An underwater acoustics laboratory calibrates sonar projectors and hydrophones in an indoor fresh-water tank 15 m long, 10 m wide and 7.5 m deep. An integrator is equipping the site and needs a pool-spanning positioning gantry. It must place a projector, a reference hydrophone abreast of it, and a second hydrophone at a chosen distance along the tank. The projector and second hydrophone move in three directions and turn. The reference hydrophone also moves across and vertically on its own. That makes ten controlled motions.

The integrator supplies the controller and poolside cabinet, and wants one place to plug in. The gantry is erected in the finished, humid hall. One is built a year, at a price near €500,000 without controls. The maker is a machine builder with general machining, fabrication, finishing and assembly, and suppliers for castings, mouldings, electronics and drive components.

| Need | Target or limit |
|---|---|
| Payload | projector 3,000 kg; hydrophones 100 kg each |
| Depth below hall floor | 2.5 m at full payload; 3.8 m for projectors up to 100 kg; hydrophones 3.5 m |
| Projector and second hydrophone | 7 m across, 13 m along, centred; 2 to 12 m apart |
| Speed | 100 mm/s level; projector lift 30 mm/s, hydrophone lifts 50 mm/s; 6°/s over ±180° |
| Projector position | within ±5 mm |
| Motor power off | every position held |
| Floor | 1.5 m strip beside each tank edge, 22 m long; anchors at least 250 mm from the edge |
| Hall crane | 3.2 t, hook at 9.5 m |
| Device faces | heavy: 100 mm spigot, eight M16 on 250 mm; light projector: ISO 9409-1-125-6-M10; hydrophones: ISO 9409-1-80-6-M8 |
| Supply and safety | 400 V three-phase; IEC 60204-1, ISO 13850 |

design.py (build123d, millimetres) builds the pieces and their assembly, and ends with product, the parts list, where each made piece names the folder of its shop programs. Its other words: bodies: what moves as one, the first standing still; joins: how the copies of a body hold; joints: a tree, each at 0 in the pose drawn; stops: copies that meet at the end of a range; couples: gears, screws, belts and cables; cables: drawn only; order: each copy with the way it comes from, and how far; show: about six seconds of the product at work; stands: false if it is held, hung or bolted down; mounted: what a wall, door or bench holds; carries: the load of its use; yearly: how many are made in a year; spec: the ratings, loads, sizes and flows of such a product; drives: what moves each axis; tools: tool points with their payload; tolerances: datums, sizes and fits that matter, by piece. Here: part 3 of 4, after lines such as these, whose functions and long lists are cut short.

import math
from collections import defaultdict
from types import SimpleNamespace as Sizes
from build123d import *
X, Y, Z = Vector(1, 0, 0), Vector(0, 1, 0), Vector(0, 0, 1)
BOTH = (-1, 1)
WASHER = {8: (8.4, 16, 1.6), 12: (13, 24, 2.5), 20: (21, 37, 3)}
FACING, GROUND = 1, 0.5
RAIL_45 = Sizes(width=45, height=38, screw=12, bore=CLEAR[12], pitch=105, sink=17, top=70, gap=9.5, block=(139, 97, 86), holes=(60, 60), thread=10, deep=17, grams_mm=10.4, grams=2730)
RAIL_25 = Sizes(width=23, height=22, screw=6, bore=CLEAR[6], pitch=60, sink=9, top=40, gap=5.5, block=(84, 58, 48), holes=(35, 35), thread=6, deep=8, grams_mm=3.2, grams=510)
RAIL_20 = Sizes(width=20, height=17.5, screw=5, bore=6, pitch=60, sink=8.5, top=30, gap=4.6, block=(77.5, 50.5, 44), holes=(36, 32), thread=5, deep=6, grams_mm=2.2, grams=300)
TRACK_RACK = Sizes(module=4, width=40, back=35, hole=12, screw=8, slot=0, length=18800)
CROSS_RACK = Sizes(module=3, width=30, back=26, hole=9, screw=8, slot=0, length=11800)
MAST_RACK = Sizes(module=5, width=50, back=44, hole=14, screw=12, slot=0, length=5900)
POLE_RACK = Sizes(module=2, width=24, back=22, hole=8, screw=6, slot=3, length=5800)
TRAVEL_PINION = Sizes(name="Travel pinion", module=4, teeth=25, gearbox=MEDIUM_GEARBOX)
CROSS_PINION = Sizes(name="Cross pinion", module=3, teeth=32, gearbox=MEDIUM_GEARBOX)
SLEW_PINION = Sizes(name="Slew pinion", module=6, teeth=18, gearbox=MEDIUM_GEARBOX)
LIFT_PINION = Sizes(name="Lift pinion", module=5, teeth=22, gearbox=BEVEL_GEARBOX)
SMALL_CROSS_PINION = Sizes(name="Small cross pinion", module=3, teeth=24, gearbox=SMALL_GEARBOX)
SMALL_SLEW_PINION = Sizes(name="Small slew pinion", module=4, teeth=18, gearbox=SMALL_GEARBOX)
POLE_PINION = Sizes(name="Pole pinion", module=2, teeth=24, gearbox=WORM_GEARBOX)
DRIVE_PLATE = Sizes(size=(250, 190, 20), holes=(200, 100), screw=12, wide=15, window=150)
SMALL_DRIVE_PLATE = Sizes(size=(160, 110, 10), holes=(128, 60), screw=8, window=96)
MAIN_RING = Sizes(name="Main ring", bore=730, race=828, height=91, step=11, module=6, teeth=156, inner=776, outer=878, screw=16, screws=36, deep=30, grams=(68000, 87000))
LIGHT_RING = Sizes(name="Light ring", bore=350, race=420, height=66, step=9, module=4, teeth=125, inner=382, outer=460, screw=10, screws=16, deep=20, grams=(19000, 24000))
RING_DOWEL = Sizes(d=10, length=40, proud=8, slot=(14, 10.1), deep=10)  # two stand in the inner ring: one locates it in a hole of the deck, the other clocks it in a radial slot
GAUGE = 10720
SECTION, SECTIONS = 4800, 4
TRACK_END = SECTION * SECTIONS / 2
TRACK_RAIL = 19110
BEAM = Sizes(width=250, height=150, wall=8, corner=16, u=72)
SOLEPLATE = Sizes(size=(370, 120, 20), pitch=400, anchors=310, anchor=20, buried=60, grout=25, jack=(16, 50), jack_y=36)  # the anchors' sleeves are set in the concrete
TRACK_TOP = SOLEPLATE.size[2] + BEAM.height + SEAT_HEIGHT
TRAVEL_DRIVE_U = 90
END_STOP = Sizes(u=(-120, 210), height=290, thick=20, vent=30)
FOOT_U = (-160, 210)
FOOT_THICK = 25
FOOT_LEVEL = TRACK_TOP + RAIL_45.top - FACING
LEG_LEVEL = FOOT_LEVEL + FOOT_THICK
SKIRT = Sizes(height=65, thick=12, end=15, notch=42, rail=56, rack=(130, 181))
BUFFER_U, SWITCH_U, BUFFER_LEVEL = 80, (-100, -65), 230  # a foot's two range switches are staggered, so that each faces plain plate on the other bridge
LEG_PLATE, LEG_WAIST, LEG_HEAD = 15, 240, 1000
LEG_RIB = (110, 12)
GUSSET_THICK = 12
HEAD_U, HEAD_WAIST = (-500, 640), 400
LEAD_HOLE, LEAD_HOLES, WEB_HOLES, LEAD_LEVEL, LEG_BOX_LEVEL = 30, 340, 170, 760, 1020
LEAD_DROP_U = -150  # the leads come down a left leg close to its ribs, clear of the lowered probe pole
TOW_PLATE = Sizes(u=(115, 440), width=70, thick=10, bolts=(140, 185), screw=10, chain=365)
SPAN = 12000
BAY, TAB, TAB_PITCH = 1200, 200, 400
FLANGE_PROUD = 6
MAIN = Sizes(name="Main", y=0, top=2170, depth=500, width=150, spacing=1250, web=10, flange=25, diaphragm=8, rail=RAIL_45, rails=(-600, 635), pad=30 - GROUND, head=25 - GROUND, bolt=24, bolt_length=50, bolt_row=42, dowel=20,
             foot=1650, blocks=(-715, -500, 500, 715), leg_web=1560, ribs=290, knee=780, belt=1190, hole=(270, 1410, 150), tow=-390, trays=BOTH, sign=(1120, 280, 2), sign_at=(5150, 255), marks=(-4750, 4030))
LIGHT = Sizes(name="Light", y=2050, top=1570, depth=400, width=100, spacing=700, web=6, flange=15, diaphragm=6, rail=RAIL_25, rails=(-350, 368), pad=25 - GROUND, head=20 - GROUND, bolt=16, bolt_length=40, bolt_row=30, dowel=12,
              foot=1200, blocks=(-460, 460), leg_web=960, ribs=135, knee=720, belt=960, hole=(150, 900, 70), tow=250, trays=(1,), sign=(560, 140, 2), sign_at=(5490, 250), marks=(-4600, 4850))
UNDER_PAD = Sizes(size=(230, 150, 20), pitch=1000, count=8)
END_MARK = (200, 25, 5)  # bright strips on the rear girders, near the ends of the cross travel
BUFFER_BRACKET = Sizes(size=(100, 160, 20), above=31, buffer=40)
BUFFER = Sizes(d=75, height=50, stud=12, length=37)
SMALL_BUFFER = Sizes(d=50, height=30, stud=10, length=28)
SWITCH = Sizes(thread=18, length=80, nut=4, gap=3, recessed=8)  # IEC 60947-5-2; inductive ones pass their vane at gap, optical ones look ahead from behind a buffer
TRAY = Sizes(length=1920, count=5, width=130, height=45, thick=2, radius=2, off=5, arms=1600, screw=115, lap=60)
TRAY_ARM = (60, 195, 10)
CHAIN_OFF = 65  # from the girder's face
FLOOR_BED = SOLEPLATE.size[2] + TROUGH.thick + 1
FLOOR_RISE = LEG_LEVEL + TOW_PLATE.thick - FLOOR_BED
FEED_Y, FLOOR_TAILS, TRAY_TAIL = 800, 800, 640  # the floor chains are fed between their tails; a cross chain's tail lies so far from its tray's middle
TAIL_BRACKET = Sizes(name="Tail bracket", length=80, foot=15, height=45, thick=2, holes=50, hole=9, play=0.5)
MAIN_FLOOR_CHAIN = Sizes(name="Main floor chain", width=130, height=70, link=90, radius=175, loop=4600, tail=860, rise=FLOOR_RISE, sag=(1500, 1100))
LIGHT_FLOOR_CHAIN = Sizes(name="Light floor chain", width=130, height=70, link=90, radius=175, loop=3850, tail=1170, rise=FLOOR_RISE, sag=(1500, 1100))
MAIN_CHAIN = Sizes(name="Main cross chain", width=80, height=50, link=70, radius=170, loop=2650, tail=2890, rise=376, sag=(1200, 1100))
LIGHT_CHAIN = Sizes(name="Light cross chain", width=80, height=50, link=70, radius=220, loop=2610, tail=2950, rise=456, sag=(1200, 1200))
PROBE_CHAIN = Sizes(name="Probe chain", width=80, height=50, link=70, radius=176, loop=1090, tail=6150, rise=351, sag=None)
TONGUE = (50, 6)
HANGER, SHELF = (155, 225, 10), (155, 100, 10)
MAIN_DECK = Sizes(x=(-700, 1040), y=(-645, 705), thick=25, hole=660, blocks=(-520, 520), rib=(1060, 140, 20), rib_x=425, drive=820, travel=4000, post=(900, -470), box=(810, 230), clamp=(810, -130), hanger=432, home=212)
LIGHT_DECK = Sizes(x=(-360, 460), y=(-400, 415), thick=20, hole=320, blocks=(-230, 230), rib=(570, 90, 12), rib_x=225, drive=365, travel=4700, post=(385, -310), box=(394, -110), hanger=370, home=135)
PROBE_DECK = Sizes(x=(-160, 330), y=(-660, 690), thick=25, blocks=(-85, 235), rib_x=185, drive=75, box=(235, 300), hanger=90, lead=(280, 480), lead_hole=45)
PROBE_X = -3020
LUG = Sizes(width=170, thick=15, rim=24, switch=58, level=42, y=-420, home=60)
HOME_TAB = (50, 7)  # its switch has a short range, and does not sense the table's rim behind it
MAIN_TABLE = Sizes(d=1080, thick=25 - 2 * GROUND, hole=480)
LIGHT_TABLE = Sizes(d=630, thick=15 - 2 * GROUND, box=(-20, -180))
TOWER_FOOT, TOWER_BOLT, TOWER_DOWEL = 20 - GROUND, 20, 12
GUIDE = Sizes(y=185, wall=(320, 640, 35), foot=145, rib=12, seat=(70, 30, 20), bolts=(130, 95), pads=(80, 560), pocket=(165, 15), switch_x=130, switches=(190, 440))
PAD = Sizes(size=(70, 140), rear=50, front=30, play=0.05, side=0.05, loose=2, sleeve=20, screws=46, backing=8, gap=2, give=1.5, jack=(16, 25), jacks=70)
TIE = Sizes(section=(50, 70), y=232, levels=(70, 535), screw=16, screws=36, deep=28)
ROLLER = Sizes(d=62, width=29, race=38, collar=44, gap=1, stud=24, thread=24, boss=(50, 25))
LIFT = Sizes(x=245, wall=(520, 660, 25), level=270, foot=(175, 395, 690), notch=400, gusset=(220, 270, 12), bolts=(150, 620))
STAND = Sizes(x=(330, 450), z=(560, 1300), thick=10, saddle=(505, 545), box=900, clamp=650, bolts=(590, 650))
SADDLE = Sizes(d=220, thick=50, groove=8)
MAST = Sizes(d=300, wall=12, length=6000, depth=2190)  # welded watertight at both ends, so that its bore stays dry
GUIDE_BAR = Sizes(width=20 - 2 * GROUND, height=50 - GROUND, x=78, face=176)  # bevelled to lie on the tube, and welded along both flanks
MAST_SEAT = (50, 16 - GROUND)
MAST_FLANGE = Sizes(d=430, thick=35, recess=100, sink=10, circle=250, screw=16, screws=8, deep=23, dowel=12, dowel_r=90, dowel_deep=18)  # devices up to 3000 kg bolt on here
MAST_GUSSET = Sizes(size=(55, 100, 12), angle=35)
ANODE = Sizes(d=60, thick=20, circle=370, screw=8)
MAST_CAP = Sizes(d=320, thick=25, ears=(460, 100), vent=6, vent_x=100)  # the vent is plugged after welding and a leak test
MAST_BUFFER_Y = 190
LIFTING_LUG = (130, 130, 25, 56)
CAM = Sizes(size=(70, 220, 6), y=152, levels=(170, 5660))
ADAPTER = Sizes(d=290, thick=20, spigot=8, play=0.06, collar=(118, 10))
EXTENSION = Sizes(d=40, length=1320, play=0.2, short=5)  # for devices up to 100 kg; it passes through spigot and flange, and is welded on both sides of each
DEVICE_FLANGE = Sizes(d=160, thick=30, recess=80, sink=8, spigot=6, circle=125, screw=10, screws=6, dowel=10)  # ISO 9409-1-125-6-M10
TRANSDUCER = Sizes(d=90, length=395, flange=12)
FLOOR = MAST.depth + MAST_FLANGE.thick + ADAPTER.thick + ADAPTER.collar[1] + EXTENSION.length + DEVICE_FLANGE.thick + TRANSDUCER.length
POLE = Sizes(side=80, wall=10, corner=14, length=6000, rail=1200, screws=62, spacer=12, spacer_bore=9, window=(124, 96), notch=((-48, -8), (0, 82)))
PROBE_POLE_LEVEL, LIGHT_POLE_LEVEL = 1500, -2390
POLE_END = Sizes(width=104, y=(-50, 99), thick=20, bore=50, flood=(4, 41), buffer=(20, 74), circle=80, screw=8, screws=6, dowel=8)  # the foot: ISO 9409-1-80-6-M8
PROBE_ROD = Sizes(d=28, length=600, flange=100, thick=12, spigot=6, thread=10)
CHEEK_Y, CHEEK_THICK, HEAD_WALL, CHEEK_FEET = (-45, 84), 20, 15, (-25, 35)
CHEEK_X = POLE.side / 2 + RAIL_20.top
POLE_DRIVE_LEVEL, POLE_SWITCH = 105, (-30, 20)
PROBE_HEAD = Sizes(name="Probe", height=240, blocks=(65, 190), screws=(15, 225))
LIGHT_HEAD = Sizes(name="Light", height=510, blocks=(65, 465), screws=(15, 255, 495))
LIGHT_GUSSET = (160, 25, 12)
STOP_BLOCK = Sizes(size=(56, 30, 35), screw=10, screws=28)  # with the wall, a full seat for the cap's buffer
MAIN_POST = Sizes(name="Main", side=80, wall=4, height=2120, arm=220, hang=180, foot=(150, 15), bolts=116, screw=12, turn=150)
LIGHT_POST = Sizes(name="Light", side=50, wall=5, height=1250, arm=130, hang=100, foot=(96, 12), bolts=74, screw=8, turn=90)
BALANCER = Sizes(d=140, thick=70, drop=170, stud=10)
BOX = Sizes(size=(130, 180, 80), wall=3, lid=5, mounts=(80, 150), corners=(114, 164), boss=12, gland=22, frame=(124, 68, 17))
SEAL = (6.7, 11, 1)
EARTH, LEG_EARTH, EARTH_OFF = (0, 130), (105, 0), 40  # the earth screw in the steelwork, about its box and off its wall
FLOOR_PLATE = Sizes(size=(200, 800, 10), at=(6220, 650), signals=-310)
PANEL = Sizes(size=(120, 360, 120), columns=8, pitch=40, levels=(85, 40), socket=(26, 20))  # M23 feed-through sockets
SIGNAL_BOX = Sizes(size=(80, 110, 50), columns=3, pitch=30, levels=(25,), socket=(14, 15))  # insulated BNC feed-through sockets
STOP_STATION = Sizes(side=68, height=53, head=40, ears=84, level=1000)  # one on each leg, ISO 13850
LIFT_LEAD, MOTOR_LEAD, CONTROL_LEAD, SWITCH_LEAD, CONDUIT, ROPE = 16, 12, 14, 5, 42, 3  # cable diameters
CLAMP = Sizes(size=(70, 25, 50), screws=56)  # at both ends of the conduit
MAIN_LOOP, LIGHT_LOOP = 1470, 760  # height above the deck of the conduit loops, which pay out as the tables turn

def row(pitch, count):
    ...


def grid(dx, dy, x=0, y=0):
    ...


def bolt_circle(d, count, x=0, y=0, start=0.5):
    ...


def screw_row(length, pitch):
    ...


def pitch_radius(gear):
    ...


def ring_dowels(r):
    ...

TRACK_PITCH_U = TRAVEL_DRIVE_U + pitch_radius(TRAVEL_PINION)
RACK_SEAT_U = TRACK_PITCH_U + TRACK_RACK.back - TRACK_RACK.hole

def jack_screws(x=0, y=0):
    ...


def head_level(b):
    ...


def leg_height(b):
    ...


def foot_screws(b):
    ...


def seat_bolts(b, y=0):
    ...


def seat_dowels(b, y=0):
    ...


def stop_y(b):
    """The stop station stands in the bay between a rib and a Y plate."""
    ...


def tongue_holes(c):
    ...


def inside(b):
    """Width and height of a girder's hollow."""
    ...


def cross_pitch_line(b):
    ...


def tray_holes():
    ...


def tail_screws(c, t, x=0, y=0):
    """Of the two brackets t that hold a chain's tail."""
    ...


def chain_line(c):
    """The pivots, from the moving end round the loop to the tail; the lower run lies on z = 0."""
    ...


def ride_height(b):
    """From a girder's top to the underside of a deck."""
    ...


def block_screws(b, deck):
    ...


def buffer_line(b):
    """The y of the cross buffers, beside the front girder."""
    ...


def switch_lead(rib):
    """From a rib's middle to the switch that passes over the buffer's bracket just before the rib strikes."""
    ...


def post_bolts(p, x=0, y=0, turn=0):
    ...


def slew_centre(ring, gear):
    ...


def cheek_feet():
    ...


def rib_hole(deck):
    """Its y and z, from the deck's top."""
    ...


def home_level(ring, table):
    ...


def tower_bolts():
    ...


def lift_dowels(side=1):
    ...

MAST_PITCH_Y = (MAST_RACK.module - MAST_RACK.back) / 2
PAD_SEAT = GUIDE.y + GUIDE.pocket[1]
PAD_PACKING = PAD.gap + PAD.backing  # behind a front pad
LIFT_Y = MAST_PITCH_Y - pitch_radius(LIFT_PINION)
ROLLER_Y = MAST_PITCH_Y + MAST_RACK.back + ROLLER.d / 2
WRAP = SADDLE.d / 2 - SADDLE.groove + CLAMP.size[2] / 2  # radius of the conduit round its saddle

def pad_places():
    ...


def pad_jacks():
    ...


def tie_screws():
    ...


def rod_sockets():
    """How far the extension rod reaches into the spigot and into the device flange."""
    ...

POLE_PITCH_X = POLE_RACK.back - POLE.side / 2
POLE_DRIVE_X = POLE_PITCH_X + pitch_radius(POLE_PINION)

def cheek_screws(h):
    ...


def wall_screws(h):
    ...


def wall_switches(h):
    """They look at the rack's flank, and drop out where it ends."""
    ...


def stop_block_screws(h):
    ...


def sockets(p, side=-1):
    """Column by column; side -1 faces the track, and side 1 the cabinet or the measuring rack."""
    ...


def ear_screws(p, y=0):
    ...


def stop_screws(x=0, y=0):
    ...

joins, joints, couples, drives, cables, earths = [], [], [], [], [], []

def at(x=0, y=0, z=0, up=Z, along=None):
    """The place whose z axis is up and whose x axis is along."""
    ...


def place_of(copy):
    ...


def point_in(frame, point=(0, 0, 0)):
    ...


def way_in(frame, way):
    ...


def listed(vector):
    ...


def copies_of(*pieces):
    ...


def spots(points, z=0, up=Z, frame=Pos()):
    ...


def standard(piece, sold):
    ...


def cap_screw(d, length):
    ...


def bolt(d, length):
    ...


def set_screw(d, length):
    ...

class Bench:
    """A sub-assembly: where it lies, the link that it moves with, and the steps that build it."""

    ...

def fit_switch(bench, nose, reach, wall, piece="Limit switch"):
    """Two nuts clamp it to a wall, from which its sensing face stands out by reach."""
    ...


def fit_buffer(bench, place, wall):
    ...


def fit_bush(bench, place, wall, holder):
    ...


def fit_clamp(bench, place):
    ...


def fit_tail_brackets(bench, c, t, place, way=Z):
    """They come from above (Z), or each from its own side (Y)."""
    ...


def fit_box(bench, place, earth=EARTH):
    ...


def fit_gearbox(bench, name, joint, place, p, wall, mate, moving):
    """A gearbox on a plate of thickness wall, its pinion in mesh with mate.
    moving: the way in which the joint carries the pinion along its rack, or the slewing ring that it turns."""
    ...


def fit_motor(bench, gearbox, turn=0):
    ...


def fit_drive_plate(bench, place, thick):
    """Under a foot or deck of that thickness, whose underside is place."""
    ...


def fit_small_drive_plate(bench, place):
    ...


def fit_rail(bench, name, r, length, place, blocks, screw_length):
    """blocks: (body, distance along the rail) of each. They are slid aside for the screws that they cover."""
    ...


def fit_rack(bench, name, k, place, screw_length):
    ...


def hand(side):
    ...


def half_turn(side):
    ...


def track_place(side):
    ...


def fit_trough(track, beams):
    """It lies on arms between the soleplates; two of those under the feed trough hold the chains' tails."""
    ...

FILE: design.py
def build_track(side):
    track = hall.aside(f"{hand(side)} track", track_place(side))
    base, beams = SOLEPLATE.size[2], []
    for y in row(SECTION, SECTIONS):
        beams += track.put("Track beam", at(BEAM.u, y, base + BEAM.height / 2, along=Y), travel=250, weld=beams[-1:])
        track.put("Soleplate", *[at(BEAM.u, y + dy) for dy in row(SOLEPLATE.pitch, SECTION // SOLEPLATE.pitch)], way=-Z, weld=beams[-1:])
        for seat, u in (("rail seat", 0), ("rack seat", RACK_SEAT_U)):
            track.put(f"End {seat}" if abs(y) > SECTION else seat.capitalize(), at(u, y, base + BEAM.height, along=Y * math.copysign(1, y)), weld=beams[-1:])
    buffers = {}
    for end, beam in zip(BOTH, (beams[0], beams[-1])):
        track.put("End stop", at(0, end * TRACK_END + END_STOP.thick * (end > 0), up=-Y), way=Y * end, weld=[beam])
    if side > 0:
        fit_trough(track, beams)
    track.screw(set_screw(*SOLEPLATE.jack), spots([p for y in screw_row(2 * TRACK_END, 3 * SOLEPLATE.pitch) for p in jack_screws(BEAM.u, y)], SOLEPLATE.jack[1] - SOLEPLATE.grout))
    for end in BOTH:
        buffers[end] = fit_buffer(track, at(BUFFER_U, end * TRACK_END, BUFFER_LEVEL, -Y * end), END_STOP.thick)
    fit_rail(track, "Track", RAIL_45, TRACK_RAIL, at(z=TRACK_TOP, along=Y), [(f"{b.name.lower()} bridge", side * b.y + y) for b in (MAIN, LIGHT) for y in b.blocks], 40)
    rack = fit_rack(track, "Track rack", TRACK_RACK, at(TRACK_PITCH_U, 0, TRACK_TOP, along=Y), 45)
    hall.mount(track)
    hall.put("Anchor", *[track_place(side) * at(BEAM.u + u, y, base) for y in screw_row(2 * TRACK_END, SOLEPLATE.pitch) for u in row(SOLEPLATE.anchors, 2)], travel=300)
    return Sizes(rack=rack, buffers=buffers)


def build_leg(bridge, b, side):
    name = f"{b.name.lower()} {hand(side)}"
    leg = bridge.aside(f"{name} leg", track_place(side))
    foot = leg.put(f"{b.name} foot plate", at(z=FOOT_LEVEL))
    skirts = [leg.put(piece, at(0, y, FOOT_LEVEL - SKIRT.height, -Y), way=-Z, travel=80, weld=foot)[0] for piece, y in (("End skirt", SKIRT.end - b.foot / 2), ("Far end skirt", b.foot / 2))]
    leg.put(f"{b.name} side skirt", *[at(u, 0, FOOT_LEVEL - SKIRT.height / 2, X) for u in (FOOT_U[0], FOOT_U[1] - SKIRT.thick)], way=-Z, travel=80, weld=foot)
    plates = leg.put(f"{b.name} {hand(side)} leg plate", *[at(0, y + LEG_PLATE / 2, LEG_LEVEL, -Y) for y in row(b.spacing, 2)], way=Z, weld=foot)
    web = leg.put(f"{b.name} leg web", at(-LEG_PLATE / 2, 0, LEG_LEVEL, X), way=Z, travel=leg_height(b) + 20, weld=foot + plates)
    for u in BOTH:
        leg.put(f"{b.name} leg rib", *[at(u * (LEG_PLATE + LEG_RIB[0]) / 2, v * b.ribs - LEG_RIB[1] / 2, LEG_LEVEL + leg_height(b) / 2, Y, Z) for v in BOTH], way=X * u, travel=500, weld=web + foot)
        for v, plate in zip(BOTH, plates):
            for piece, level in (("Knee gusset", b.knee - GUSSET_THICK), (f"{b.name} leg gusset", b.belt)):
                leg.put(piece, at(u * LEG_PLATE / 2, v * (b.spacing + LEG_PLATE) / 2, level - u * v * GUSSET_THICK / 2, Z * u * v, X * u), way=Y * v, travel=250, weld=[*web, plate])
    leg.put(f"{b.name} head plate", at(z=head_level(b)), weld=web + plates)
    fit_drive_plate(leg, at(TRAVEL_DRIVE_U, 0, FOOT_LEVEL, along=Y), FOOT_THICK)
    gearbox = fit_gearbox(leg, f"{name} travel", f"{b.name.lower()} travel", at(TRAVEL_DRIVE_U, 0, FOOT_LEVEL), TRAVEL_PINION, DRIVE_PLATE.size[2], tracks[side].rack, Y)
    leg.motor, leg.skirts = fit_motor(leg, gearbox), dict(zip(BOTH, skirts))
    if b is LIGHT:
        leg.buffer = fit_buffer(leg, at(BUFFER_U, -side * b.foot / 2, BUFFER_LEVEL, -Y * side), SKIRT.end)
    reach, stop = SWITCH.recessed, at(LEG_PLATE / 2, stop_y(b), STOP_STATION.level, X)
    leg.switches = [fit_switch(leg, at(u, end * (b.foot / 2 + reach), BUFFER_LEVEL, -Y * end), reach, SKIRT.end, "Range switch") for end, u in zip(BOTH, SWITCH_U)]
    leg.box = fit_box(leg, at(LEG_PLATE / 2, 0, LEG_BOX_LEVEL, X), LEG_EARTH)
    leg.put("Stop station", stop, travel=150)
    leg.screw(cap_screw(6, 12), spots(stop_screws(), BOX.wall, frame=stop))
    for y in row(LEAD_HOLES, 2):
        fit_bush(leg, at(TRAVEL_DRIVE_U, y, LEG_LEVEL), FOOT_THICK, foot[0])
    if side > 0:
        leg.put("Tow plate", at(0, b.tow, LEG_LEVEL), way=X, travel=150)
        leg.screw(bolt(TOW_PLATE.screw, 30), spots([(u, b.tow) for u in TOW_PLATE.bolts], LEG_LEVEL + TOW_PLATE.thick))
    else:
        for y in row(WEB_HOLES, 2):
            fit_bush(leg, at(-LEG_PLATE / 2, y, LEAD_LEVEL, -X), LEG_PLATE, web[0])
    hall.mount(leg)
    hall.screw(cap_screw(RAIL_45.thread, 35), spots(foot_screws(b), LEG_LEVEL, frame=Pos(0, b.y) * track_place(side)))
    return leg

def build_girder(bridge, b, side, blocks, buffer_x):
    """side: -1 the front girder, with the buffers; 1 the rear one, with the rack and the trays."""
    name, middle, (width, height) = "rear" if side > 0 else "front", side * b.spacing / 2, inside(b)
    girder = bridge.aside(f"{b.name.lower()} {name} girder", at(0, middle, b.top - b.depth))
    web = girder.put(f"{b.name} girder web", at(0, width / 2, up=Y, along=-X))
    bottom = girder.put(f"{b.name} bottom flange", at(), way=-Y, weld=web)
    girder.put(f"{b.name} diaphragm", *[at(x - b.diaphragm / 2, 0, b.flange + height / 2, X) for x in row(BAY, SPAN // BAY - 1)], way=-Y, travel=200, weld=web + bottom)
    ends = girder.put(f"{b.name} girder end", *[at(x, 0, b.flange + height / 2, X) for x in (-SPAN / 2, SPAN / 2 - b.diaphragm)], way=-Y, travel=200, weld=web + bottom)
    stiffeners = girder.put(f"{b.name} stiffener", *[at(x, 0, (b.depth - b.web) / 2) for x in row(BAY, SPAN // BAY)], way=-Y, travel=200, weld=web)
    top = girder.put(f"{b.name} {name} flange", at(z=b.flange + height), weld=web + ends)
    other = girder.put(f"{b.name} girder web", at(0, -width / 2, up=-Y), weld=top + bottom + ends + stiffeners)
    pads = girder.put(f"{b.name} seat pad", *[track_place(end) * at(z=-b.pad) for end in BOTH], way=-Z, weld=web + other)
    if b is MAIN:
        girder.put("Under pad", *[at(x, up=-Z) for x in row(UNDER_PAD.pitch, UNDER_PAD.count)], weld=bottom)
    faces = b.trays if side > 0 else ()
    for face in faces:
        arms = [(x + dx, (b.width + TRAY_ARM[1]) / 2 - TRAY.lap) for x in row(TRAY.length, TRAY.count) for dx in row(TRAY.arms, 2)]
        girder.put("Tray arm", *spots(arms, -TRAY_ARM[2], frame=half_turn(face)), way=-Z, weld=bottom)
    if side > 0:
        girder.put("End mark", *[at(x, b.width / 2, b.depth - FLANGE_PROUD + END_MARK[1] / 2, -Y) for x in b.marks], way=Z, weld=web)
    else:
        (reach, tall, thick), level = BUFFER_BRACKET.size, b.depth + BUFFER_BRACKET.above
        girder.put("Buffer bracket", *[at(x + end * BUFFER.height - thick * (end < 0), (b.width + reach) / 2, level - tall / 2, X) for end, x in zip(BOTH, buffer_x)], way=Y, weld=web)
        girder.buffers = [fit_buffer(girder, at(x + end * BUFFER.height, (b.width + reach) / 2, level - BUFFER_BRACKET.buffer, -X * end), thick) for end, x in zip(BOTH, buffer_x)]
    for end, pad in zip(BOTH, pads):
        girder.dowel(b.dowel, 40, spots(seat_dowels(b), 22 - b.pad, -Z, track_place(end)), pad)
    for face in faces:
        trays = [half_turn(face) * at(x, (b.width + TRAY.width) / 2 + TRAY.off) for x in row(TRAY.length, TRAY.count)]
        girder.put("Tray", *trays, way=Y * face, travel=150)
        girder.screw(cap_screw(6, 12), [spot for tray in trays for spot in spots(tray_holes(), TRAY.thick, frame=tray)])
        tail = at(row(TRAY.length, TRAY.count)[-1] - TRAY_TAIL, face * (b.width / 2 + CHAIN_OFF), TRAY.thick)
        fit_tail_brackets(girder, MAIN_CHAIN, TAIL_BRACKET, tail)
        girder.put(standard("Nut M6", "ISO4032 M6"), *spots(tail_screws(MAIN_CHAIN, TAIL_BRACKET), -TRAY.thick, -Z, tail), travel=20)
    fit_rail(girder, f"{b.name} cross", b.rail, SPAN, at(0, b.rails[side > 0] - middle, b.depth), blocks, 40 if b is MAIN else 25)
    if side > 0:
        girder.rack = fit_rack(girder, "Cross rack", CROSS_RACK, at(0, cross_pitch_line(b) - middle, b.depth, along=-X), 35)
        joins.append([*girder.put(f"{b.name} name plate", at(b.sign_at[0], b.width / 2, b.sign_at[1], Y)), *web, "glue"])
    hall.mount(girder, travel=700)
    hall.screw(bolt(b.bolt, b.bolt_length), [spot for end in BOTH for spot in spots(seat_bolts(b), head_level(b), -Z, Pos(0, b.y + middle) * track_place(end))], singly=True)
    return girder


def build_bridge(b, blocks, buffer_x):
    bridge = hall.aside(f"{b.name.lower()} bridge", at(0, b.y), f"{b.name.lower()} bridge")
    bridge.legs = {side: build_leg(bridge, b, side) for side in BOTH}
    bridge.front, bridge.rear = (build_girder(bridge, b, side, blocks, buffer_x) for side in BOTH)
    return bridge


def lay_chain(c, body, place):
    """place: the chain's moving end, on the level of its lower run."""
    local = hall.frame.inverse() * place
    hall.steps.append({"put": [hall.copy(c.name, local, body)], "in_place": "threaded"})  # it is laid link by link
    hall.screw(cap_screw(6, 16), spots(tongue_holes(c), c.rise - c.height / 2 + TONGUE[1], frame=local), body)
    return Sizes(sizes=c, body=body, place=place)


def start_carriage(bridge, b, name, d, x, ribs):
    """The deck with its ribs; z = 0 is the deck's top."""
    carriage = bridge.aside(f"{name.lower()} carriage", at(x, 0, b.top + ride_height(b) + d.thick), f"{name.lower()} carriage")
    carriage.deck = carriage.put(f"{name} deck", at(z=-d.thick))
    thick = (MAIN_DECK if b is MAIN else LIGHT_DECK).rib[2]
    carriage.ribs = carriage.put(f"{b.name} deck rib", *[at(side * d.rib_x - thick / 2, 0, -d.thick, X) for side in ribs], way=-Z, weld=carriage.deck)
    return carriage


def fit_tow_shelf(carriage, b, d, c, face):
    """face: 1 if the chain lies outside the rear girder, -1 if inside. Gives the chain's place."""
    y = b.spacing / 2 + face * (b.width / 2 + CHAIN_OFF)
    run = TRAY.thick + 1 + c.height / 2 - b.depth - ride_height(b) - d.thick
    under, holder = run + c.rise - c.height / 2 - SHELF[2], carriage.deck
    if b is MAIN:
        holder = carriage.put("Tow hanger", at(d.hanger, y - SHELF[1] / 2, under + HANGER[1] / 2, -Y), way=Y if face > 0 else -Z, weld=holder)
    carriage.put("Tow shelf", at(d.hanger, y, under, along=X * face), way=Y, weld=holder)
    return carriage.frame * at(d.hanger - (TONGUE[0] + face * (SHELF[0] - TONGUE[0])) / 2, y, run)


def lug_place(d, side):
    """On the deck's left (-1) or right (1) edge; z points inward."""
    return at(d.x[side > 0], LUG.y, 0, -X * side, -Y * side)


def fit_lug_switch(carriage, place):
    return fit_switch(carriage, place * Pos(LUG.switch, LUG.level, -SWITCH.recessed), SWITCH.recessed, LUG.thick, "Range switch")


def fit_deck_switch(carriage, b, d, x):
    drop = d.thick + ride_height(b) - BUFFER_BRACKET.above - SWITCH.gap
    return fit_switch(carriage, at(x, buffer_line(b), -drop), drop - d.thick, d.thick)


def home_place(d, table):
    return Rot(Z=d.home) * at(table.d / 2 + HOME_TAB[1] + SMALL_BUFFER.height, up=X)


def fit_turntable(carriage, b, d, r, t, p):
    name, level = b.name.lower(), r.height - FACING
    table = carriage.aside(f"{name} table", at(z=level + t.thick), f"{name} table")
    base = at(z=-r.height - t.thick, along=-X)
    gear, inner = table.copy(f"{r.name} gear", base), table.copy(f"{r.name} inner", base, carriage.body)
    table.step([gear, inner], Z, 0)
    table.dowel(RING_DOWEL.d, RING_DOWEL.length, spots(ring_dowels(r), RING_DOWEL.length - RING_DOWEL.proud, -Z, base), inner, carriage.body)
    table.put(f"{b.name} table", at(z=-t.thick))
    table.screw(cap_screw(r.screw, 80 if b is MAIN else 60), spots(bolt_circle(r.outer, r.screws), r.step + r.screw, -Z, base))
    gearbox = fit_gearbox(carriage, f"{name} turn", f"{name} turn", at(slew_centre(r, p), 0, -d.thick, -Z), p, d.thick, gear, r)
    reach = SMALL_BUFFER.height - SWITCH.gap
    carriage.home = fit_switch(carriage, home_place(d, t) * Pos(0, home_level(r, t), -reach), reach, LUG.thick, "Home switch")
    carriage.mount(table, travel=200)
    carriage.screw(bolt(r.screw, 45 if b is MAIN else 35), spots(bolt_circle(r.inner, r.screws), -d.thick, -Z))
    carriage.turn_motor = fit_motor(carriage, gearbox, -90)
    for side, rib in zip(BOTH, carriage.ribs):
        fit_bush(carriage, at(side * (d.rib_x - d.rib[2] / 2), *rib_hole(d), -X * side), d.rib[2], rib)
    return table


def fit_post(carriage, d, p):
    place = Pos(d.post) * Rot(Z=p.turn)
    post, level = carriage.aside(f"{p.name.lower()} post", place), p.foot[1] + p.height
    tube = post.put(f"{p.name} post", at(z=p.foot[1]), weld=post.put(f"{p.name} post foot", at()))
    post.put(f"{p.name} post arm", at(p.arm, 0, level, -X, -Z), way=X, travel=100, weld=tube)
    if p is MAIN_POST:
        post.put("Post sleeve", at(p.hang, 0, level - p.side / 2 + p.wall), way=X)
        post.put("Balancer", at(p.hang, 0, level - p.side / 2) * Rot(Z=-p.turn), way=-Z, travel=120)
        post.put(standard("Nut M10", "ISO4032 M10"), at(p.hang, 0, level + p.side / 2))
    carriage.mount(post, travel=200)
    carriage.screw(cap_screw(p.screw, 35 if p is MAIN_POST else 25), spots(post_bolts(p), p.foot[1], frame=place))
    return point_in(place, (p.hang, 0, level - p.side / 2))


def set_down(carriage, b, d, length, sink=0):
    hall.mount(carriage, travel=900)
    hall.screw(cap_screw(b.rail.thread, length), spots(block_screws(b, d), -sink, frame=hall.frame.inverse() * carriage.frame), carriage.body)


def build_mast(table):
    mast = Bench("mast", "mast", hall.frame * at(z=-MAST.depth))
    f, radius, middle = MAST_FLANGE, MAST.d / 2, MAST.length / 2
    tube = mast.put("Mast tube", at())
    for side in BOTH:
        mast.put("Mast rack seat", at(side * radius, 0, middle, X * side, Z * side), weld=tube)
    bars = [mast.put("Guide bar", *[at(x * GUIDE_BAR.x, side * (GUIDE_BAR.face - GUIDE_BAR.height), middle, Y * side, Z * side * x) for x in BOTH], weld=tube) for side in BOTH]
    mast.put("Limit vane", *[at(GUIDE_BAR.x + (GUIDE_BAR.width + CAM.size[0]) / 2, -CAM.y, z + CAM.size[1] / 2, -Y) for z in CAM.levels], weld=bars[0][1:])
    flange = mast.put("Mast flange", at(up=-Z), weld=tube)
    for turn in (half_turn(side) * Rot(Z=way * MAST_GUSSET.angle) for side in BOTH for way in BOTH):
        mast.put("Mast gusset", turn * at(radius, MAST_GUSSET.size[2] / 2, up=-Y), way=way_in(turn, X), weld=tube + flange)
    cap = mast.put("Mast cap", at(z=MAST.length), weld=tube)
    mast.put("Lifting lug", at(0, LIFTING_LUG[2] / 2, MAST.length + MAST_CAP.thick, -Y), way=Z, weld=cap)
    mast.racks = [fit_rack(mast, "Mast rack", MAST_RACK, at(side * (radius + MAST_SEAT[1]), MAST_PITCH_Y, middle, X * side, Z * side), 50) for side in BOTH]
    upper = [fit_buffer(mast, at(0, side * MAST_BUFFER_Y, MAST.length, -Z), MAST_CAP.thick) for side in BOTH]
    lower = [mast.copy("Buffer", at(0, side * MAST_BUFFER_Y)) for side in BOTH]
    mast.steps += [{"put": [buffer], "path": [[0, 0, BUFFER.height], [0, side * 2 * BUFFER.d, 0]]} for side, buffer in zip(BOTH, lower)]
    mast.buffers, vent = (upper[0], lower[0]), at(MAST_CAP.vent_x, 0, MAST.length + MAST_CAP.thick)
    mast.put("Sealing washer", vent)
    mast.screw(cap_screw(MAST_CAP.vent, 16), [vent * Pos(Z * SEAL[2])])
    mast.put("Anode", *spots(bolt_circle(ANODE.circle, 4), -f.thick, -Z))
    mast.screw(cap_screw(ANODE.screw, 35), spots(bolt_circle(ANODE.circle, 4), -f.thick - ANODE.thick, -Z))
    mast.dowel(f.dowel, 35, [at(f.dowel_r, 0, f.dowel_deep - f.thick - 1, -Z)], flange[0])
    return mast


def fit_roller(bench, name, place, rack):
    stud, ring = bench.copy("Roller stud", place), bench.copy("Roller ring", place, name)
    bench.step([stud, ring], way_in(place, Z), 80)
    joints.append({"name": name, "type": "hinge", "on": bench.body, "moves": name, "at": listed(place_of(ring).position), "axis": listed(way_in(place_of(ring), Z))})
    couples.append({"follows": name, "drive": "main lift", "between": [ring, rack], "friction": True})


def build_tower(table, mast):
    """The four brackets are bolted together round the lying mast, with the front pads slack, and all are lowered through the table.
    The tower is centred on the turning axis and bolted down; then its dowel holes are reamed."""
    tower = table.aside("tower")
    tower.steps, tower.motors = mast.steps, []
    for side in (1, -1):
        guide = table.aside(f"{'rear' if side > 0 else 'front'} guide", half_turn(side))
        foot = guide.put("Guide foot", at(0, GUIDE.y))
        wall = guide.put("Guide wall", at(0, GUIDE.y + GUIDE.wall[2], TOWER_FOOT, -Y), way=Z, weld=foot)
        ribs = guide.put("Guide rib", *[at(x - GUIDE.rib / 2, GUIDE.y + GUIDE.wall[2], TOWER_FOOT, X) for x in row((GUIDE.wall[0] - GUIDE.rib) / 2, 3)], way=Y, travel=150, weld=foot + wall)
        for way, rib in zip(BOTH, ribs[::2]):
            guide.put("Tower tie", *[at(way * GUIDE.wall[0] / 2, TIE.y, z, X * way) for z in TIE.levels], weld=[*wall, rib])
        pads = [at(x, PAD_SEAT, TOWER_FOOT + z, -Y) for x, z in pad_places()]
        seats = [guide.put("Buffer seat", at(0, GUIDE.y - GUIDE.seat[1] / 2, z), way=-Y, weld=holder)[0] for z, holder in ((TOWER_FOOT + GUIDE.wall[1] - GUIDE.seat[2], wall), (0, foot))]
        if side > 0:
            guide.put("Locating pad", *pads[:2])
            guide.put("Guide pad", *pads[2:])
        else:
            guide.screw(set_screw(*PAD.jack), [at(x, PAD_SEAT - PAD.gap + PAD.jack[1], TOWER_FOOT + z, Y) for x, z in pad_jacks()])
            guide.put("Pad backing", *[pad * Pos(Z * PAD.gap) for pad in pads])
            guide.put("Pressure pad", *[pad * Pos(Z * PAD_PACKING) for pad in pads])
        sleeves = [pad * Pos(x, 0) for pad in pads for x in row(PAD.screws, 2)]
        washers = [sleeve * Pos(Z * PAD.sleeve) for sleeve in sleeves]
        guide.put("Pad sleeve", *sleeves)
        guide.put(standard("Washer M8", "ISO7089 M8"), *washers)
        guide.screw(cap_screw(8, 35), [washer * Pos(Z * WASHER[8][2]) for washer in washers])
        if side < 0:
            nose = CAM.y + CAM.size[2] + SWITCH.gap
            tower.switches = [fit_switch(guide, at(-GUIDE.switch_x, nose, TOWER_FOOT + z, Y), GUIDE.y - nose, GUIDE.wall[2]) for z in GUIDE.switches]
            tower.stops = seats
        tower.mount(guide, Y * side, 200)
    for side, rack in zip(BOTH, mast.racks):
        lift = table.aside(f"{hand(side)} lift")
        foot = lift.put("Lift foot", half_turn(side) * at(LIFT.x))
        wall = lift.put(f"{hand(side).title()} lift wall", at(side * LIFT.x - LIFT.wall[2] * (side < 0), 0, TOWER_FOOT, X), way=Z, weld=foot)
        lift.put("Lift gusset", *[half_turn(side) * at(LIFT.x, y, TOWER_FOOT, -Y) for y in (-LIFT.wall[0] / 2, LIFT.wall[0] / 2 + LIFT.gusset[2])], way=Z, travel=700, weld=foot + wall)
        boss = at(side * LIFT.x, ROLLER_Y, LIFT.level, -X * side)
        lift.put("Roller boss", boss, weld=wall)
        gearbox = fit_gearbox(lift, f"main {hand(side)} lift", "main lift", at(side * (LIFT.x + LIFT.wall[2]), LIFT_Y, LIFT.level, X * side, Y * side), LIFT_PINION, LIFT.wall[2], rack, -Z)
        fit_roller(lift, f"{hand(side)} back-up roller", boss * Pos(Z * ROLLER.boss[1]), rack)
        tower.motors.append(fit_motor(lift, gearbox, 90 * (side > 0)))
        if side > 0:
            face = at(0, -LIFT.wall[0] / 2, up=-Y)
            lift.put("Cable stand", face)
            lift.screw(bolt(10, 25), spots([(LIFT.x + LIFT.wall[2] / 2, z) for z in STAND.bolts], STAND.thick, frame=face))
            lift.put("Cable saddle", face * Pos(*STAND.saddle, STAND.thick))
            lift.put("Saddle sleeve", face * Pos(*STAND.saddle, STAND.thick))
            lift.screw(bolt(10, 60), [face * Pos(*STAND.saddle, STAND.thick + SADDLE.thick)])
            fit_clamp(lift, face * Pos(STAND.saddle[0] - WRAP, STAND.clamp, STAND.thick))
            tower.box = fit_box(lift, face * Pos(sum(STAND.x) / 2, STAND.box, STAND.thick))
        tower.mount(lift, X * side, 300)
        tower.screw(cap_screw(TIE.screw, 45), [at(side * (LIFT.x + LIFT.wall[2]), y, z, X * side) for y, z in tie_screws()])
    hall.mount(tower, travel=MAST.length)
    frame, hall.body = hall.frame.inverse() * table.frame, table.body
    hall.bolt_with_washer(TOWER_BOLT, 45, spots(tower_bolts(), TOWER_FOOT, frame=frame))
    hall.dowel(TOWER_DOWEL, 40, spots(lift_dowels(-1) + lift_dowels(1), TOWER_FOOT - 40, frame=frame), "Main table-1")
    return tower


def fit_extension(mast):
    f, level = MAST_FLANGE, -MAST.depth - MAST_FLANGE.thick - ADAPTER.thick
    hall.body = mast.body
    extension = hall.aside("extension", at(z=level))
    collar = ADAPTER.collar[1]
    spigot = extension.put("Adapter spigot", at(z=-collar), way=-Z, weld=extension.put("Adapter", at()))
    rod = extension.put("Extension rod", at(z=rod_sockets()[0] - collar, up=-Z), weld=spigot)
    end = at(z=-collar - EXTENSION.length, up=-Z)
    [flange] = extension.put("Device flange", end, weld=rod)
    extension.dowel(DEVICE_FLANGE.dowel, 30, [end * Pos(DEVICE_FLANGE.circle / 2, 0, DEVICE_FLANGE.dowel)], flange)
    hall.mount(extension, -Z, 60)
    hall.screw(bolt(f.screw, 40), spots(bolt_circle(f.circle, f.screws), level, -Z))
    level -= collar + EXTENSION.length + DEVICE_FLANGE.thick
    hall.put("Transducer", at(z=level), way=-Z, travel=20)
    hall.screw(cap_screw(DEVICE_FLANGE.screw, 30), spots(bolt_circle(DEVICE_FLANGE.circle, DEVICE_FLANGE.screws), level - TRANSDUCER.flange, -Z))
    return point_in(hall.frame, Z * level)


def build_pole(base, h, level, gearbox_x):
    """The pole with its head is lowered through base, a deck or table; then its foot goes on from below."""
    name, half, low = h.name.lower(), POLE.side / 2, level + FLOOR - base.frame.position.Z
    head, middle = base.aside(f"{name} head", body=f"{name} pole"), low + POLE.length / 2
    head.put("Pole", at(z=low))
    for side in BOTH:
        for centre in (middle + z for z in reversed(row(POLE.rail, POLE.length // POLE.rail))):
            blocks = [(base.body, z - centre) for z in h.blocks if abs(z - centre) < POLE.rail / 2]
            fit_rail(head, "Pole", RAIL_20, POLE.rail, at(side * half, 0, centre, X * side, Z), blocks, 20)
    head.put("Rack spacer", at(POLE_RACK.hole - half, half, middle, Y, Z))
    rack = fit_rack(head, "Pole rack", POLE_RACK, at(POLE_PITCH_X, half + POLE.spacer, middle, Y, Z), 40)
    head.put("Pole cap", at(z=low + POLE.length))
    head.screw(cap_screw(6, 25), spots(grid(POLE.screws, POLE.screws), low + POLE.length + POLE_END.thick - 8))
    head.buffers = head.put("Small buffer", at(*POLE_END.buffer, low + POLE.length, -Z))
    head.body = base.body
    for side in BOTH:
        plate = head.aside(f"{name} {hand(side)} cheek")
        welded = plate.put(f"{h.name} cheek", at(side * CHEEK_X - CHEEK_THICK * (side < 0), up=X))
        if h is LIGHT_HEAD:
            plate.put("Cheek gusset", at(side * (CHEEK_X + CHEEK_THICK), CHEEK_Y[1] - 30 + side * LIGHT_GUSSET[2] / 2, 0, -Y * side, X * side), way=X * side, weld=welded)
        head.mount(plate, X * side, 60)
        head.screw(cap_screw(RAIL_20.thread, 25), [at(side * (CHEEK_X + CHEEK_THICK), y, z, X * side) for y, z in cheek_screws(h)])
    drive, face = head.aside(f"{name} lift drive"), CHEEK_Y[1] + HEAD_WALL
    drive.put(f"{h.name} head wall", at(0, face, up=-Y))
    [head.stop] = drive.put("Stop block", at(POLE_END.buffer[0], CHEEK_Y[1], h.height - STOP_BLOCK.size[1] / 2, -Y))
    drive.screw(cap_screw(STOP_BLOCK.screw, 35), [at(x, face, z, Y) for x, z in stop_block_screws(h)])
    gearbox = fit_gearbox(drive, f"{name} lift", f"{name} lift", at(POLE_DRIVE_X, face, POLE_DRIVE_LEVEL, Y, gearbox_x), POLE_PINION, HEAD_WALL, rack, -Z)
    nose = half + POLE.spacer + POLE_RACK.width + SWITCH.gap
    head.switches = [fit_switch(drive, at(x, nose, z, Y), CHEEK_Y[1] - nose, HEAD_WALL) for x, z in wall_switches(h)]
    head.mount(drive, Y, 100)
    head.screw(cap_screw(8, 30), [at(x, face, z, Y) for x, z in wall_screws(h)])
    head.motor = fit_motor(head, gearbox)
    hall.mount(head, travel=POLE.length)
    frame, hall.body = hall.frame.inverse() * base.frame, f"{name} pole"
    thick, length = (PROBE_DECK.thick, 40) if h is PROBE_HEAD else (LIGHT_TABLE.thick, 30)
    hall.screw(cap_screw(8, length), spots(cheek_feet(), -thick, -Z, frame), base.body)
    foot = hall.aside(f"{name} pole foot", frame * at(z=low, up=-Z, along=-X))
    foot.dowel(POLE_END.dowel, 24, [at(0, POLE_END.circle / 2, POLE_END.thick - 14)], *foot.put("Pole foot", at()))
    hall.mount(foot, -Z, 60)
    hall.screw(cap_screw(6, 25), spots(grid(POLE.screws, POLE.screws), low - POLE_END.thick + 8, -Z, frame))
    head.buffers += hall.put("Small buffer", frame * at(*POLE_END.buffer, low))
    under = frame * at(z=low - POLE_END.thick, up=-Z)
    probe = hall.aside(f"{name} rod", under)
    probe.put("Probe rod", at(z=PROBE_ROD.thick + PROBE_ROD.length, up=-Z), way=Z, weld=probe.put("Probe flange", at(z=PROBE_ROD.thick, up=-Z)))
    [hydrophone] = probe.put("Hydrophone", at(z=PROBE_ROD.thick + PROBE_ROD.length, up=-Z), way=Z)
    hall.mount(probe, -Z, 60)
    hall.screw(cap_screw(POLE_END.screw, 25), spots(bolt_circle(POLE_END.circle, POLE_END.screws, start=0), PROBE_ROD.thick, frame=under))
    head.tool = {"on": copies_of("Probe rod")[-1], "at": listed(place_of(hydrophone).position), "payload_kg": 100}
    return head


MAIN_TRAVEL_MIN = BUFFER.height - TRACK_END + MAIN.foot / 2 - MAIN.y
LIGHT_TRAVEL_MAX = TRACK_END - BUFFER.height - LIGHT.foot / 2 - LIGHT.y
BRIDGE_GAP = LIGHT.y - MAIN.y - (MAIN.foot + LIGHT.foot) / 2 - BUFFER.height
CARRIAGE_GAP = MAIN_DECK.x[0] - BUFFER.height - PROBE_X - PROBE_DECK.x[1]
PROBE_PARK = CARRIAGE_GAP - MAIN_DECK.travel
MAIN_BUFFERS = (PROBE_X + PROBE_PARK + PROBE_DECK.rib_x - MAIN_DECK.rib[2] / 2, MAIN_DECK.travel + MAIN_DECK.rib_x + MAIN_DECK.rib[2] / 2)
LIGHT_BUFFERS = row(2 * (LIGHT_DECK.travel + LIGHT_DECK.rib_x) + LIGHT_DECK.rib[2], 2)

hall = Bench("hall", "tracks", Pos(0, 0, FLOOR))
tracks = {side: build_track(side) for side in BOTH}
hall.body = "main bridge"
main_bridge = build_bridge(MAIN, [("main carriage", x) for x in MAIN_DECK.blocks] + [("probe carriage", PROBE_X + x) for x in PROBE_DECK.blocks], MAIN_BUFFERS)
hall.body = "light bridge"
light_bridge = build_bridge(LIGHT, [("light carriage", x) for x in LIGHT_DECK.blocks], LIGHT_BUFFERS)


def build_main_carriage():
    b, d = MAIN, MAIN_DECK
    c = start_carriage(main_bridge, b, "Main", d, 0, BOTH)
    chain = fit_tow_shelf(c, b, d, MAIN_CHAIN, 1)
    c.put("Stop lug", *[lug_place(d, side) for side in BOTH], way=Z, weld=c.deck)
    c.put("Main home lug", home_place(d, MAIN_TABLE), way=Z, weld=c.deck)
    c.buffer = fit_buffer(c, lug_place(d, -1) * at(0, LUG.level, up=-Z), LUG.thick)
    c.switches = [fit_lug_switch(c, lug_place(d, -1)), fit_deck_switch(c, b, d, d.rib_x + switch_lead(d.rib))]
    c.table = fit_turntable(c, b, d, MAIN_RING, MAIN_TABLE, SLEW_PINION)
    seat = at(d.drive, cross_pitch_line(b) - pitch_radius(CROSS_PINION), -d.thick)
    fit_drive_plate(c, seat, d.thick)
    c.motor = fit_motor(c, fit_gearbox(c, "main cross", "main cross", seat, CROSS_PINION, DRIVE_PLATE.size[2], main_bridge.rear.rack, X))
    fit_clamp(c, Pos(d.clamp))
    c.box, c.hook = fit_box(c, Pos(d.box)), fit_post(c, d, MAIN_POST)
    set_down(c, b, d, 35)
    c.chain = lay_chain(MAIN_CHAIN, c.body, chain)
    return c


def build_probe_carriage():
    b, d, plate = MAIN, PROBE_DECK, SMALL_DRIVE_PLATE.size[2]
    c = start_carriage(main_bridge, b, "Probe", d, PROBE_X, (1,))
    chain = fit_tow_shelf(c, b, d, PROBE_CHAIN, -1)
    _, c.lug = c.put("Stop lug", *[lug_place(d, side) for side in BOTH], way=Z, weld=c.deck)
    c.switches = [fit_deck_switch(c, b, d, d.rib_x - switch_lead(MAIN_DECK.rib)), fit_lug_switch(c, lug_place(d, 1))]
    seat = at(d.drive, cross_pitch_line(b) - pitch_radius(SMALL_CROSS_PINION), -d.thick)
    fit_small_drive_plate(c, seat * at(up=-Z))
    c.motor = fit_motor(c, fit_gearbox(c, "probe cross", "probe cross", seat, SMALL_CROSS_PINION, plate, main_bridge.rear.rack, X))
    c.box = fit_box(c, Pos(d.box) * Rot(Z=180))
    joins.append([*c.put("Wide cable bush", Pos(d.lead)), *c.deck, "press"])
    set_down(c, b, d, 35)
    c.chain = lay_chain(PROBE_CHAIN, c.body, chain)
    return c


def build_light_carriage():
    b, d, plate = LIGHT, LIGHT_DECK, SMALL_DRIVE_PLATE.size[2]
    c = start_carriage(light_bridge, b, "Light", d, 0, BOTH)
    chain = fit_tow_shelf(c, b, d, LIGHT_CHAIN, 1)
    c.put("Light home lug", home_place(d, LIGHT_TABLE), way=Z, weld=c.deck)
    c.switches = [fit_deck_switch(c, b, d, side * (d.rib_x + switch_lead(d.rib))) for side in BOTH]
    c.table = fit_turntable(c, b, d, LIGHT_RING, LIGHT_TABLE, SMALL_SLEW_PINION)
    c.table.box = fit_box(c.table, Pos(LIGHT_TABLE.box) * Rot(Z=90))
    seat = at(d.drive, cross_pitch_line(b) - pitch_radius(SMALL_CROSS_PINION))
    fit_small_drive_plate(c, seat)
    c.motor = fit_motor(c, fit_gearbox(c, "light cross", "light cross", seat * at(z=plate), SMALL_CROSS_PINION, plate, light_bridge.rear.rack, X))
    c.box, c.hook = fit_box(c, Pos(d.box) * Rot(Z=180)), fit_post(c, d, LIGHT_POST)
    set_down(c, b, d, 20, RAIL_25.thread)
    c.chain = lay_chain(LIGHT_CHAIN, c.body, chain)
    return c


def lay_floor_chain(bridge, b, c):
    way = math.copysign(1, b.tow)
    return lay_chain(c, bridge.body, bridge.legs[1].frame * at(TOW_PLATE.chain, b.tow + way * TONGUE[0] / 2, FLOOR_BED + c.height / 2, along=-Y * way))


def fit_socket_box(piece, p, y):
    place = at(0, y, FLOOR_PLATE.size[2])
    station.put(piece, place)
    station.screw(cap_screw(6, 12), spots(ear_screws(p), BOX.wall, frame=place))
    return [Sizes(body=station.body, place=station.frame * place * socket.location) for socket in sockets(p)]


probe_carriage, main_carriage, light_carriage = build_probe_carriage(), build_main_carriage(), build_light_carriage()
mast = build_mast(main_carriage.table)
tower = build_tower(main_carriage.table, mast)
device_point = fit_extension(mast)
probe_head = build_pole(probe_carriage, PROBE_HEAD, PROBE_POLE_LEVEL, Z)
light_head = build_pole(light_carriage.table, LIGHT_HEAD, LIGHT_POLE_LEVEL, -X)
main_bridge.chain, light_bridge.chain = lay_floor_chain(main_bridge, MAIN, MAIN_FLOOR_CHAIN), lay_floor_chain(light_bridge, LIGHT, LIGHT_FLOOR_CHAIN)

station = hall.aside("floor station", Pos(FLOOR_PLATE.at), "tracks")
station.put("Floor plate", at())
panel_sockets = fit_socket_box("Connector panel", PANEL, FEED_Y - FLOOR_PLATE.at[1])
signal_sockets = fit_socket_box("Signal box", SIGNAL_BOX, FLOOR_PLATE.signals)
hall.mount(station)


# ================================================================ axes

stops = []


def axis(name, on, moves, way, span, motors, rated, peak, speed, ends=(), after=None):
    """A slide if it has two ends, each a pair of copies that meet; else a hinge. Ratings are those of all its motors together."""
    joint = {"name": name, "type": "slide" if ends else "hinge", "on": on.body, "moves": moves, "at": listed(on.frame.position), "axis": listed(way), "range": list(span)}
    joints.insert(len(drives), joint | ({"after": after} if after else {}))
    drives.append({"joint": name, "by": motors[0].by, "rated": rated, "peak": peak, "speed": speed, "brake": True})
    stops.extend({"joint": name, "at": value, "between": list(pair)} for value, pair in zip(span, ends))


def lift_range(base, level, length, height, under, buffer):
    top = base.frame.position.Z - FLOOR
    return round(top + height + buffer.height - level - length), round(top - under - buffer.height - level)


main_leg, light_leg = main_bridge.legs[1], light_bridge.legs[1]
bridges_meet, carriages_meet = (light_leg.buffer, main_leg.skirts[1]), (main_carriage.buffer, probe_carriage.lug)
hall.body = "tracks"
axis("main travel", hall, "main bridge", Y, (MAIN_TRAVEL_MIN, LIGHT_TRAVEL_MAX + BRIDGE_GAP), [main_leg.motor], 18000, 27000, 100,
     [(tracks[1].buffers[-1], main_leg.skirts[-1]), bridges_meet], {"light travel": LIGHT_TRAVEL_MAX})
axis("main cross", main_bridge, "main carriage", X, row(2 * MAIN_DECK.travel, 2), [main_carriage.motor], 9000, 14000, 100,
     [carriages_meet, (main_bridge.front.buffers[1], main_carriage.ribs[1])], {"probe cross": PROBE_PARK})
axis("main turn", main_carriage, "main table", Z, (-180, 180), [main_carriage.turn_motor], 3700, 5500, 6)
axis("main lift", tower, "mast", Z, lift_range(tower, -MAST.depth, MAST.length, TOWER_FOOT + GUIDE.wall[1], 0, BUFFER), tower.motors, 70000, 90000, 30, list(zip(mast.buffers, tower.stops)))
axis("probe cross", main_bridge, "probe carriage", X, (PROBE_PARK, CARRIAGE_GAP + MAIN_DECK.travel), [probe_carriage.motor], 2700, 4000, 100,
     [(main_bridge.front.buffers[0], probe_carriage.ribs[0]), carriages_meet], {"main cross": MAIN_DECK.travel})
axis("probe lift", probe_head, "probe pole", Z, lift_range(probe_head, PROBE_POLE_LEVEL, POLE.length, PROBE_HEAD.height, PROBE_DECK.thick, SMALL_BUFFER), [probe_head.motor], 2900, 5000, 50,
     list(zip(probe_head.buffers, (probe_head.stop, "Probe deck-1"))))
axis("light travel", hall, "light bridge", Y, (MAIN_TRAVEL_MIN - BRIDGE_GAP, LIGHT_TRAVEL_MAX), [light_leg.motor], 18000, 27000, 100,
     [bridges_meet, (tracks[1].buffers[1], light_leg.skirts[1])], {"main travel": MAIN_TRAVEL_MIN})
axis("light cross", light_bridge, "light carriage", X, row(2 * LIGHT_DECK.travel, 2), [light_carriage.motor], 2700, 4000, 100, list(zip(light_bridge.front.buffers, light_carriage.ribs)))
axis("light turn", light_carriage, "light table", Z, (-180, 180), [light_carriage.turn_motor], 600, 900, 6)

axis("light lift", light_head, "light pole", Z, lift_range(light_head, LIGHT_POLE_LEVEL, POLE.length, LIGHT_HEAD.height, LIGHT_TABLE.thick, SMALL_BUFFER), [light_head.motor], 2900, 5000, 50,
     list(zip(light_head.buffers, (light_head.stop, "Light table-1"))))


# ================================================================ cables: each is a list of corners, (body, point)

def via(bench, *points):
    return [(bench.body, point_in(bench.frame, p)) for p in points]


def out_of(port, straight, beside=0):
    return [(port.body, point_in(port.place, (beside, 0, z))) for z in (0, straight)]


def into(port, straight, beside=0):
    return out_of(port, straight, beside)[::-1]


def through(chain, lane=0):
    """From the fixed end to the moving one."""
    return [(chain.body, point_in(chain.place, (p.X, lane, p.Y))) for p in reversed(chain_line(chain.sizes))]


def abreast(offsets, *runs):
    """The ways of leads that are tied into one bundle, each at its offset from the bundle's middle."""
    corners, leads = [corner for run in runs for corner in run], []
    ways = [(b - a).normalized() for (_, a), (_, b) in zip(corners, corners[1:])]
    for spot in offsets:
        off, lead = Plane((0, 0, 0), z_dir=ways[0]).from_local_coords(spot), []
        for (body, corner), before, after in zip(corners, [ways[0], *ways], [*ways, ways[-1]]):
            mitre = (before + after).normalized()
            lead.append((body, corner + off - before * off.dot(mitre) / before.dot(mitre)))
            off -= mitre * 2 * off.dot(mitre)
        leads.append(lead)
    return leads


def lay(d, *runs, radius=0, finish="black rubber"):
    """Corners are rounded to six diameters, or to radius where the cable hangs free."""
    corners, points = [corner for run in runs for corner in run], []
    spans = [b - a for (_, a), (_, b) in zip(corners, corners[1:])]
    room = [span.length * (0.5 if 0 < k < len(spans) - 1 else 0.9) for k, span in enumerate(spans)]

    def passes(body, point, span):
        if not points or (point - Vector(points[-1][1])).length > d / 4:
            points.append([body, listed(point), listed(span.normalized())])

    passes(*corners[0], spans[0])
    for k, (body, corner) in enumerate(corners[1:-1]):
        before, after = spans[k : k + 2]
        if (bend := before.get_angle(after)) > 0.3:
            cut = min(max(d, max(radius, 6 * d) * math.tan(math.radians(bend / 2))), *room[k : k + 2])
            passes(body, corner - before.normalized() * cut, before)
            if bend > 45:
                passes(body, corner + (after.normalized() - before.normalized()).normalized() * cut * math.tan(math.radians(bend / 4)), before.normalized() + after.normalized())
            passes(body, corner + after.normalized() * cut, after)
    if (corners[-1][1] - Vector(points[-1][1])).length <= d / 4:
        points.pop()
    passes(*corners[-1], spans[-1])
    cables.append({"d": d, "finish": finish, "through": points})


# Where the leads lie in their bundles; the largest, two lift and two motor leads, is 36 across
PAIR, TRIO, QUAD = [(-6.5, 0), (6.5, 0)], bolt_circle(15, 3), [(-8, 0), (8, 0), (0, -12), (0, 12)]
POWER_LANE, CONTROL_LANE = 10, -22  # in a cross chain


def floor_run(bridge, y, lane):
    """From the panel through a floor chain, lane outward of its middle, to the foot of the rise up the right leg."""
    u, level = TOW_PLATE.chain + lane, FLOOR_BED + bridge.chain.sizes.height / 2
    return (via(hall, (GAUGE / 2 + TOW_PLATE.chain + 240, y, level), (GAUGE / 2 + u, y, level)) + through(bridge.chain, lane * way_in(bridge.chain.place, Y).X)
            + via(bridge.legs[1], (u, -40, level + FLOOR_RISE)))


def tray_run(bridge, b, off, above):
    """Round the outer end of the right leg's head, and along the rear girder's lower edge."""
    low, face, outer = b.top - b.depth + above, (b.spacing + b.width) / 2, HEAD_U[1]
    return via(bridge.legs[1], (420, face - 280, low - 230), (outer, face - 220, low - 200), (outer, face + off + 20, low - 140), (outer - 150, face + off, low), (TRAY_END_U + 160, face + off, low))


def feed(bridge, ports, lane, offsets, run, leads):
    """Motor leads run unbroken from their sockets in the panel; leads: the diameter of each, and its way on from the bundle's end."""
    y = sum(port.place.position.Y for port in ports) / len(ports)
    for port, way, (d, end) in zip(ports, abreast(offsets, floor_run(bridge, y, lane), run), leads):
        lay(d, out_of(port, 45), way, end, radius=6 * LIFT_LEAD)


def wire_leg(leg, b):
    for end, u, switch, gland in zip(BOTH, SWITCH_U, leg.switches, (leg.box[4], leg.box[8])):
        y, under = end * LEAD_HOLES / 2, FOOT_LEVEL - 20
        lay(SWITCH_LEAD, out_of(gland, 50), via(leg, (60, end * 100, 810), (135, end * 100, 480), (135, y, 420), (TRAVEL_DRIVE_U, y, 360), (TRAVEL_DRIVE_U, y, under), (u, y, under)), into(switch, 60))
    lay(SWITCH_LEAD, out_of(leg.box[3], 30), via(leg, (135, -80, 878), (135, stop_y(b), 878), (35, stop_y(b), 878), (35, stop_y(b), STOP_STATION.level - STOP_STATION.side / 2)))


def wire_bridge(bridge, b, carriage, offsets, carriage_ports, travel_ports, control_port):
    right, left = bridge.legs[1], bridge.legs[-1]
    low, face, rise = b.top - b.depth, (b.spacing + b.width) / 2, TOW_PLATE.chain

    def to_carriage(off, above, lane):
        return tray_run(bridge, b, off, above) + via(right, (TRAY_END_U + 30, face + CHAIN_OFF + lane, low + 28)) + through(carriage.chain, lane)

    def to_left_leg(off, above, y):
        """Under the tray's arms, and through the leg's web."""
        u, level, drop = TRAY_END_U + 2 * off, low + above, LEAD_DROP_U + y / 8
        return tray_run(bridge, b, off, above) + via(left, (u, -face - off, level), (u, -face - off, level - 130), (u, 220 - face - 2 * off, level - 130),
                                                     (drop, 220 - face - 2 * off, level - 130), (drop, y, level - 130), (drop, y, LEAD_LEVEL))

    feed(bridge, carriage_ports, 35, offsets, via(right, (rise + 35, -40, low - 400)) + to_carriage(25, 20, POWER_LANE) + carriage.run, carriage.leads)
    feed(bridge, travel_ports, -24, PAIR, via(right, (rise - 24, -40, 560)), [
        (MOTOR_LEAD, into(right.motor, 150)),
        (MOTOR_LEAD, via(right, (rise - 24, -60, 760)) + to_left_leg(12, -18, -WEB_HOLES / 2) + via(left, (110, -WEB_HOLES / 2, LEAD_LEVEL), (330, -WEB_HOLES / 2, LEAD_LEVEL)) + into(left.motor, 140))])
    lay(CONTROL_LEAD, out_of(control_port, 45), floor_run(bridge, control_port.place.position.Y + math.copysign(10, b.tow), -46), via(right, (rise - 46, -40, 827)), into(right.box[0], 81))
    lay(CONTROL_LEAD, out_of(right.box[2], 60), via(right, (280, 40, 848)), to_carriage(12, 65, CONTROL_LANE), carriage.control)
    lay(MOTOR_LEAD, out_of(right.box[7], 95), via(right, (280, 60, 813)), to_left_leg(26, -32, WEB_HOLES / 2), via(left, (210, WEB_HOLES / 2, LEAD_LEVEL), (210, 40, 850)), into(left.box[2], 58))
    for leg in (right, left):
        wire_leg(leg, b)


def wire_main_carriage(c):
    (x, y, top), (left, right), (clamp_x, clamp_y) = c.hook, tower.motors, MAIN_DECK.clamp
    bush, (saddle_x, saddle_z), level = rib_hole(MAIN_DECK), STAND.saddle, CLAMP.size[2] / 2
    saddle_y = -LIFT.wall[0] / 2 - STAND.thick - level
    # 2.5 m of conduit hang free; half a turn takes 2.1 m of it round the outside of a lift gearbox, clear of the racks, and the balancer pays out
    loop = via(c, (clamp_x, clamp_y + CLAMP.size[1] / 2, level), (clamp_x, -300, level), (x + 130, y + 20, 700), (x + 150, y + 10, MAIN_LOOP), (x - 130, y - 10, MAIN_LOOP)) + via(
        tower, (saddle_x + WRAP, saddle_y, saddle_z + 250), (saddle_x + WRAP, saddle_y, saddle_z - WRAP), (saddle_x - WRAP, saddle_y, saddle_z - WRAP), (saddle_x - WRAP, saddle_y, STAND.clamp + CLAMP.size[1] / 2))
    lay(CONDUIT, loop)
    lay(ROPE, via(c, (x, y, top - BALANCER.drop - BALANCER.d / 2 - 20), (x, y, MAIN_LOOP)), finish="bright steel")
    first, second, third = abreast(bolt_circle(19, 3), loop)
    c.run = via(c, (620, 775, -190), (1090, 775, 40), (1000, 520, 40), (1000, 400, 40))
    c.control = via(c, (620, 743, -190), (1060, 743, 40), (965, 520, 40), (965, 30, 54)) + into(c.box[2], 88)
    c.leads = [
        (LIFT_LEAD, via(c, (1010, 0, 20), (clamp_x, 0, 20)) + first + via(tower, (saddle_x - WRAP, saddle_y, 745), (290, -380, 790), (290, -390, 960), (150, -380, 960), (-40, -345, 700), (-330, -330, 800)) + into(left, 90)),
        (LIFT_LEAD, via(c, (990, 15, 30), (clamp_x, 15, 30)) + second + via(tower, (saddle_x - WRAP, saddle_y, 745), (520, -375, 810), (520, -400, 1060), (256, -390, 1060)) + into(right, 90)),
        (MOTOR_LEAD, via(c, (1000, 300, 60), (1000, 300, 300)) + into(c.motor, 80)),
        (MOTOR_LEAD, via(c, (1020, 280, 30), (1100, 220, 20), (1100, 220, bush[1]), (700, *bush), (slew_centre(MAIN_RING, SLEW_PINION), *bush)) + into(c.turn_motor, 150))]
    lay(CONTROL_LEAD, out_of(c.box[0], 60), third, into(tower.box[1], 50), radius=6 * LIFT_LEAD)
    lay(SWITCH_LEAD, out_of(c.box[5], 40), via(c, (740, 20, 10), (720, -212, 20), (600, -480, 70)), into(c.switches[1], 50))
    lay(SWITCH_LEAD, out_of(c.box[4], 50), via(c, (610, 68, 4), (400, 535, 4), (-640, 535, 4), (-640, -250, 4)), into(c.switches[0], 45))
    lay(SWITCH_LEAD, out_of(c.box[3], 40), via(c, (620, 78, 4), (405, 545, 4), (-650, 545, 4), (-650, -120, 4), (-670, -300, 330)), into(c.home, 130), radius=100)


def wire_tower():
    left, right = tower.motors
    lay(SWITCH_LEAD, out_of(tower.box[3], 40), via(tower, (320, -345, 700), (320, -370, 330), (60, -350, 480), (-170, -310, 620), (-330, -300, 760)), into(left, 70, 11), radius=200)
    lay(SWITCH_LEAD, out_of(tower.box[8], 25), via(tower, (490, -330, 770), (490, -380, 1020), (275, -370, 1030)), into(right, 70, 11))
    for gland, switch, z in zip(tower.box[4:6], tower.switches, GUIDE.switches):
        lay(SWITCH_LEAD, out_of(gland, 25), via(tower, (300, -330, 730), (230, -350, TOWER_FOOT + z)), into(switch, 90), radius=60)
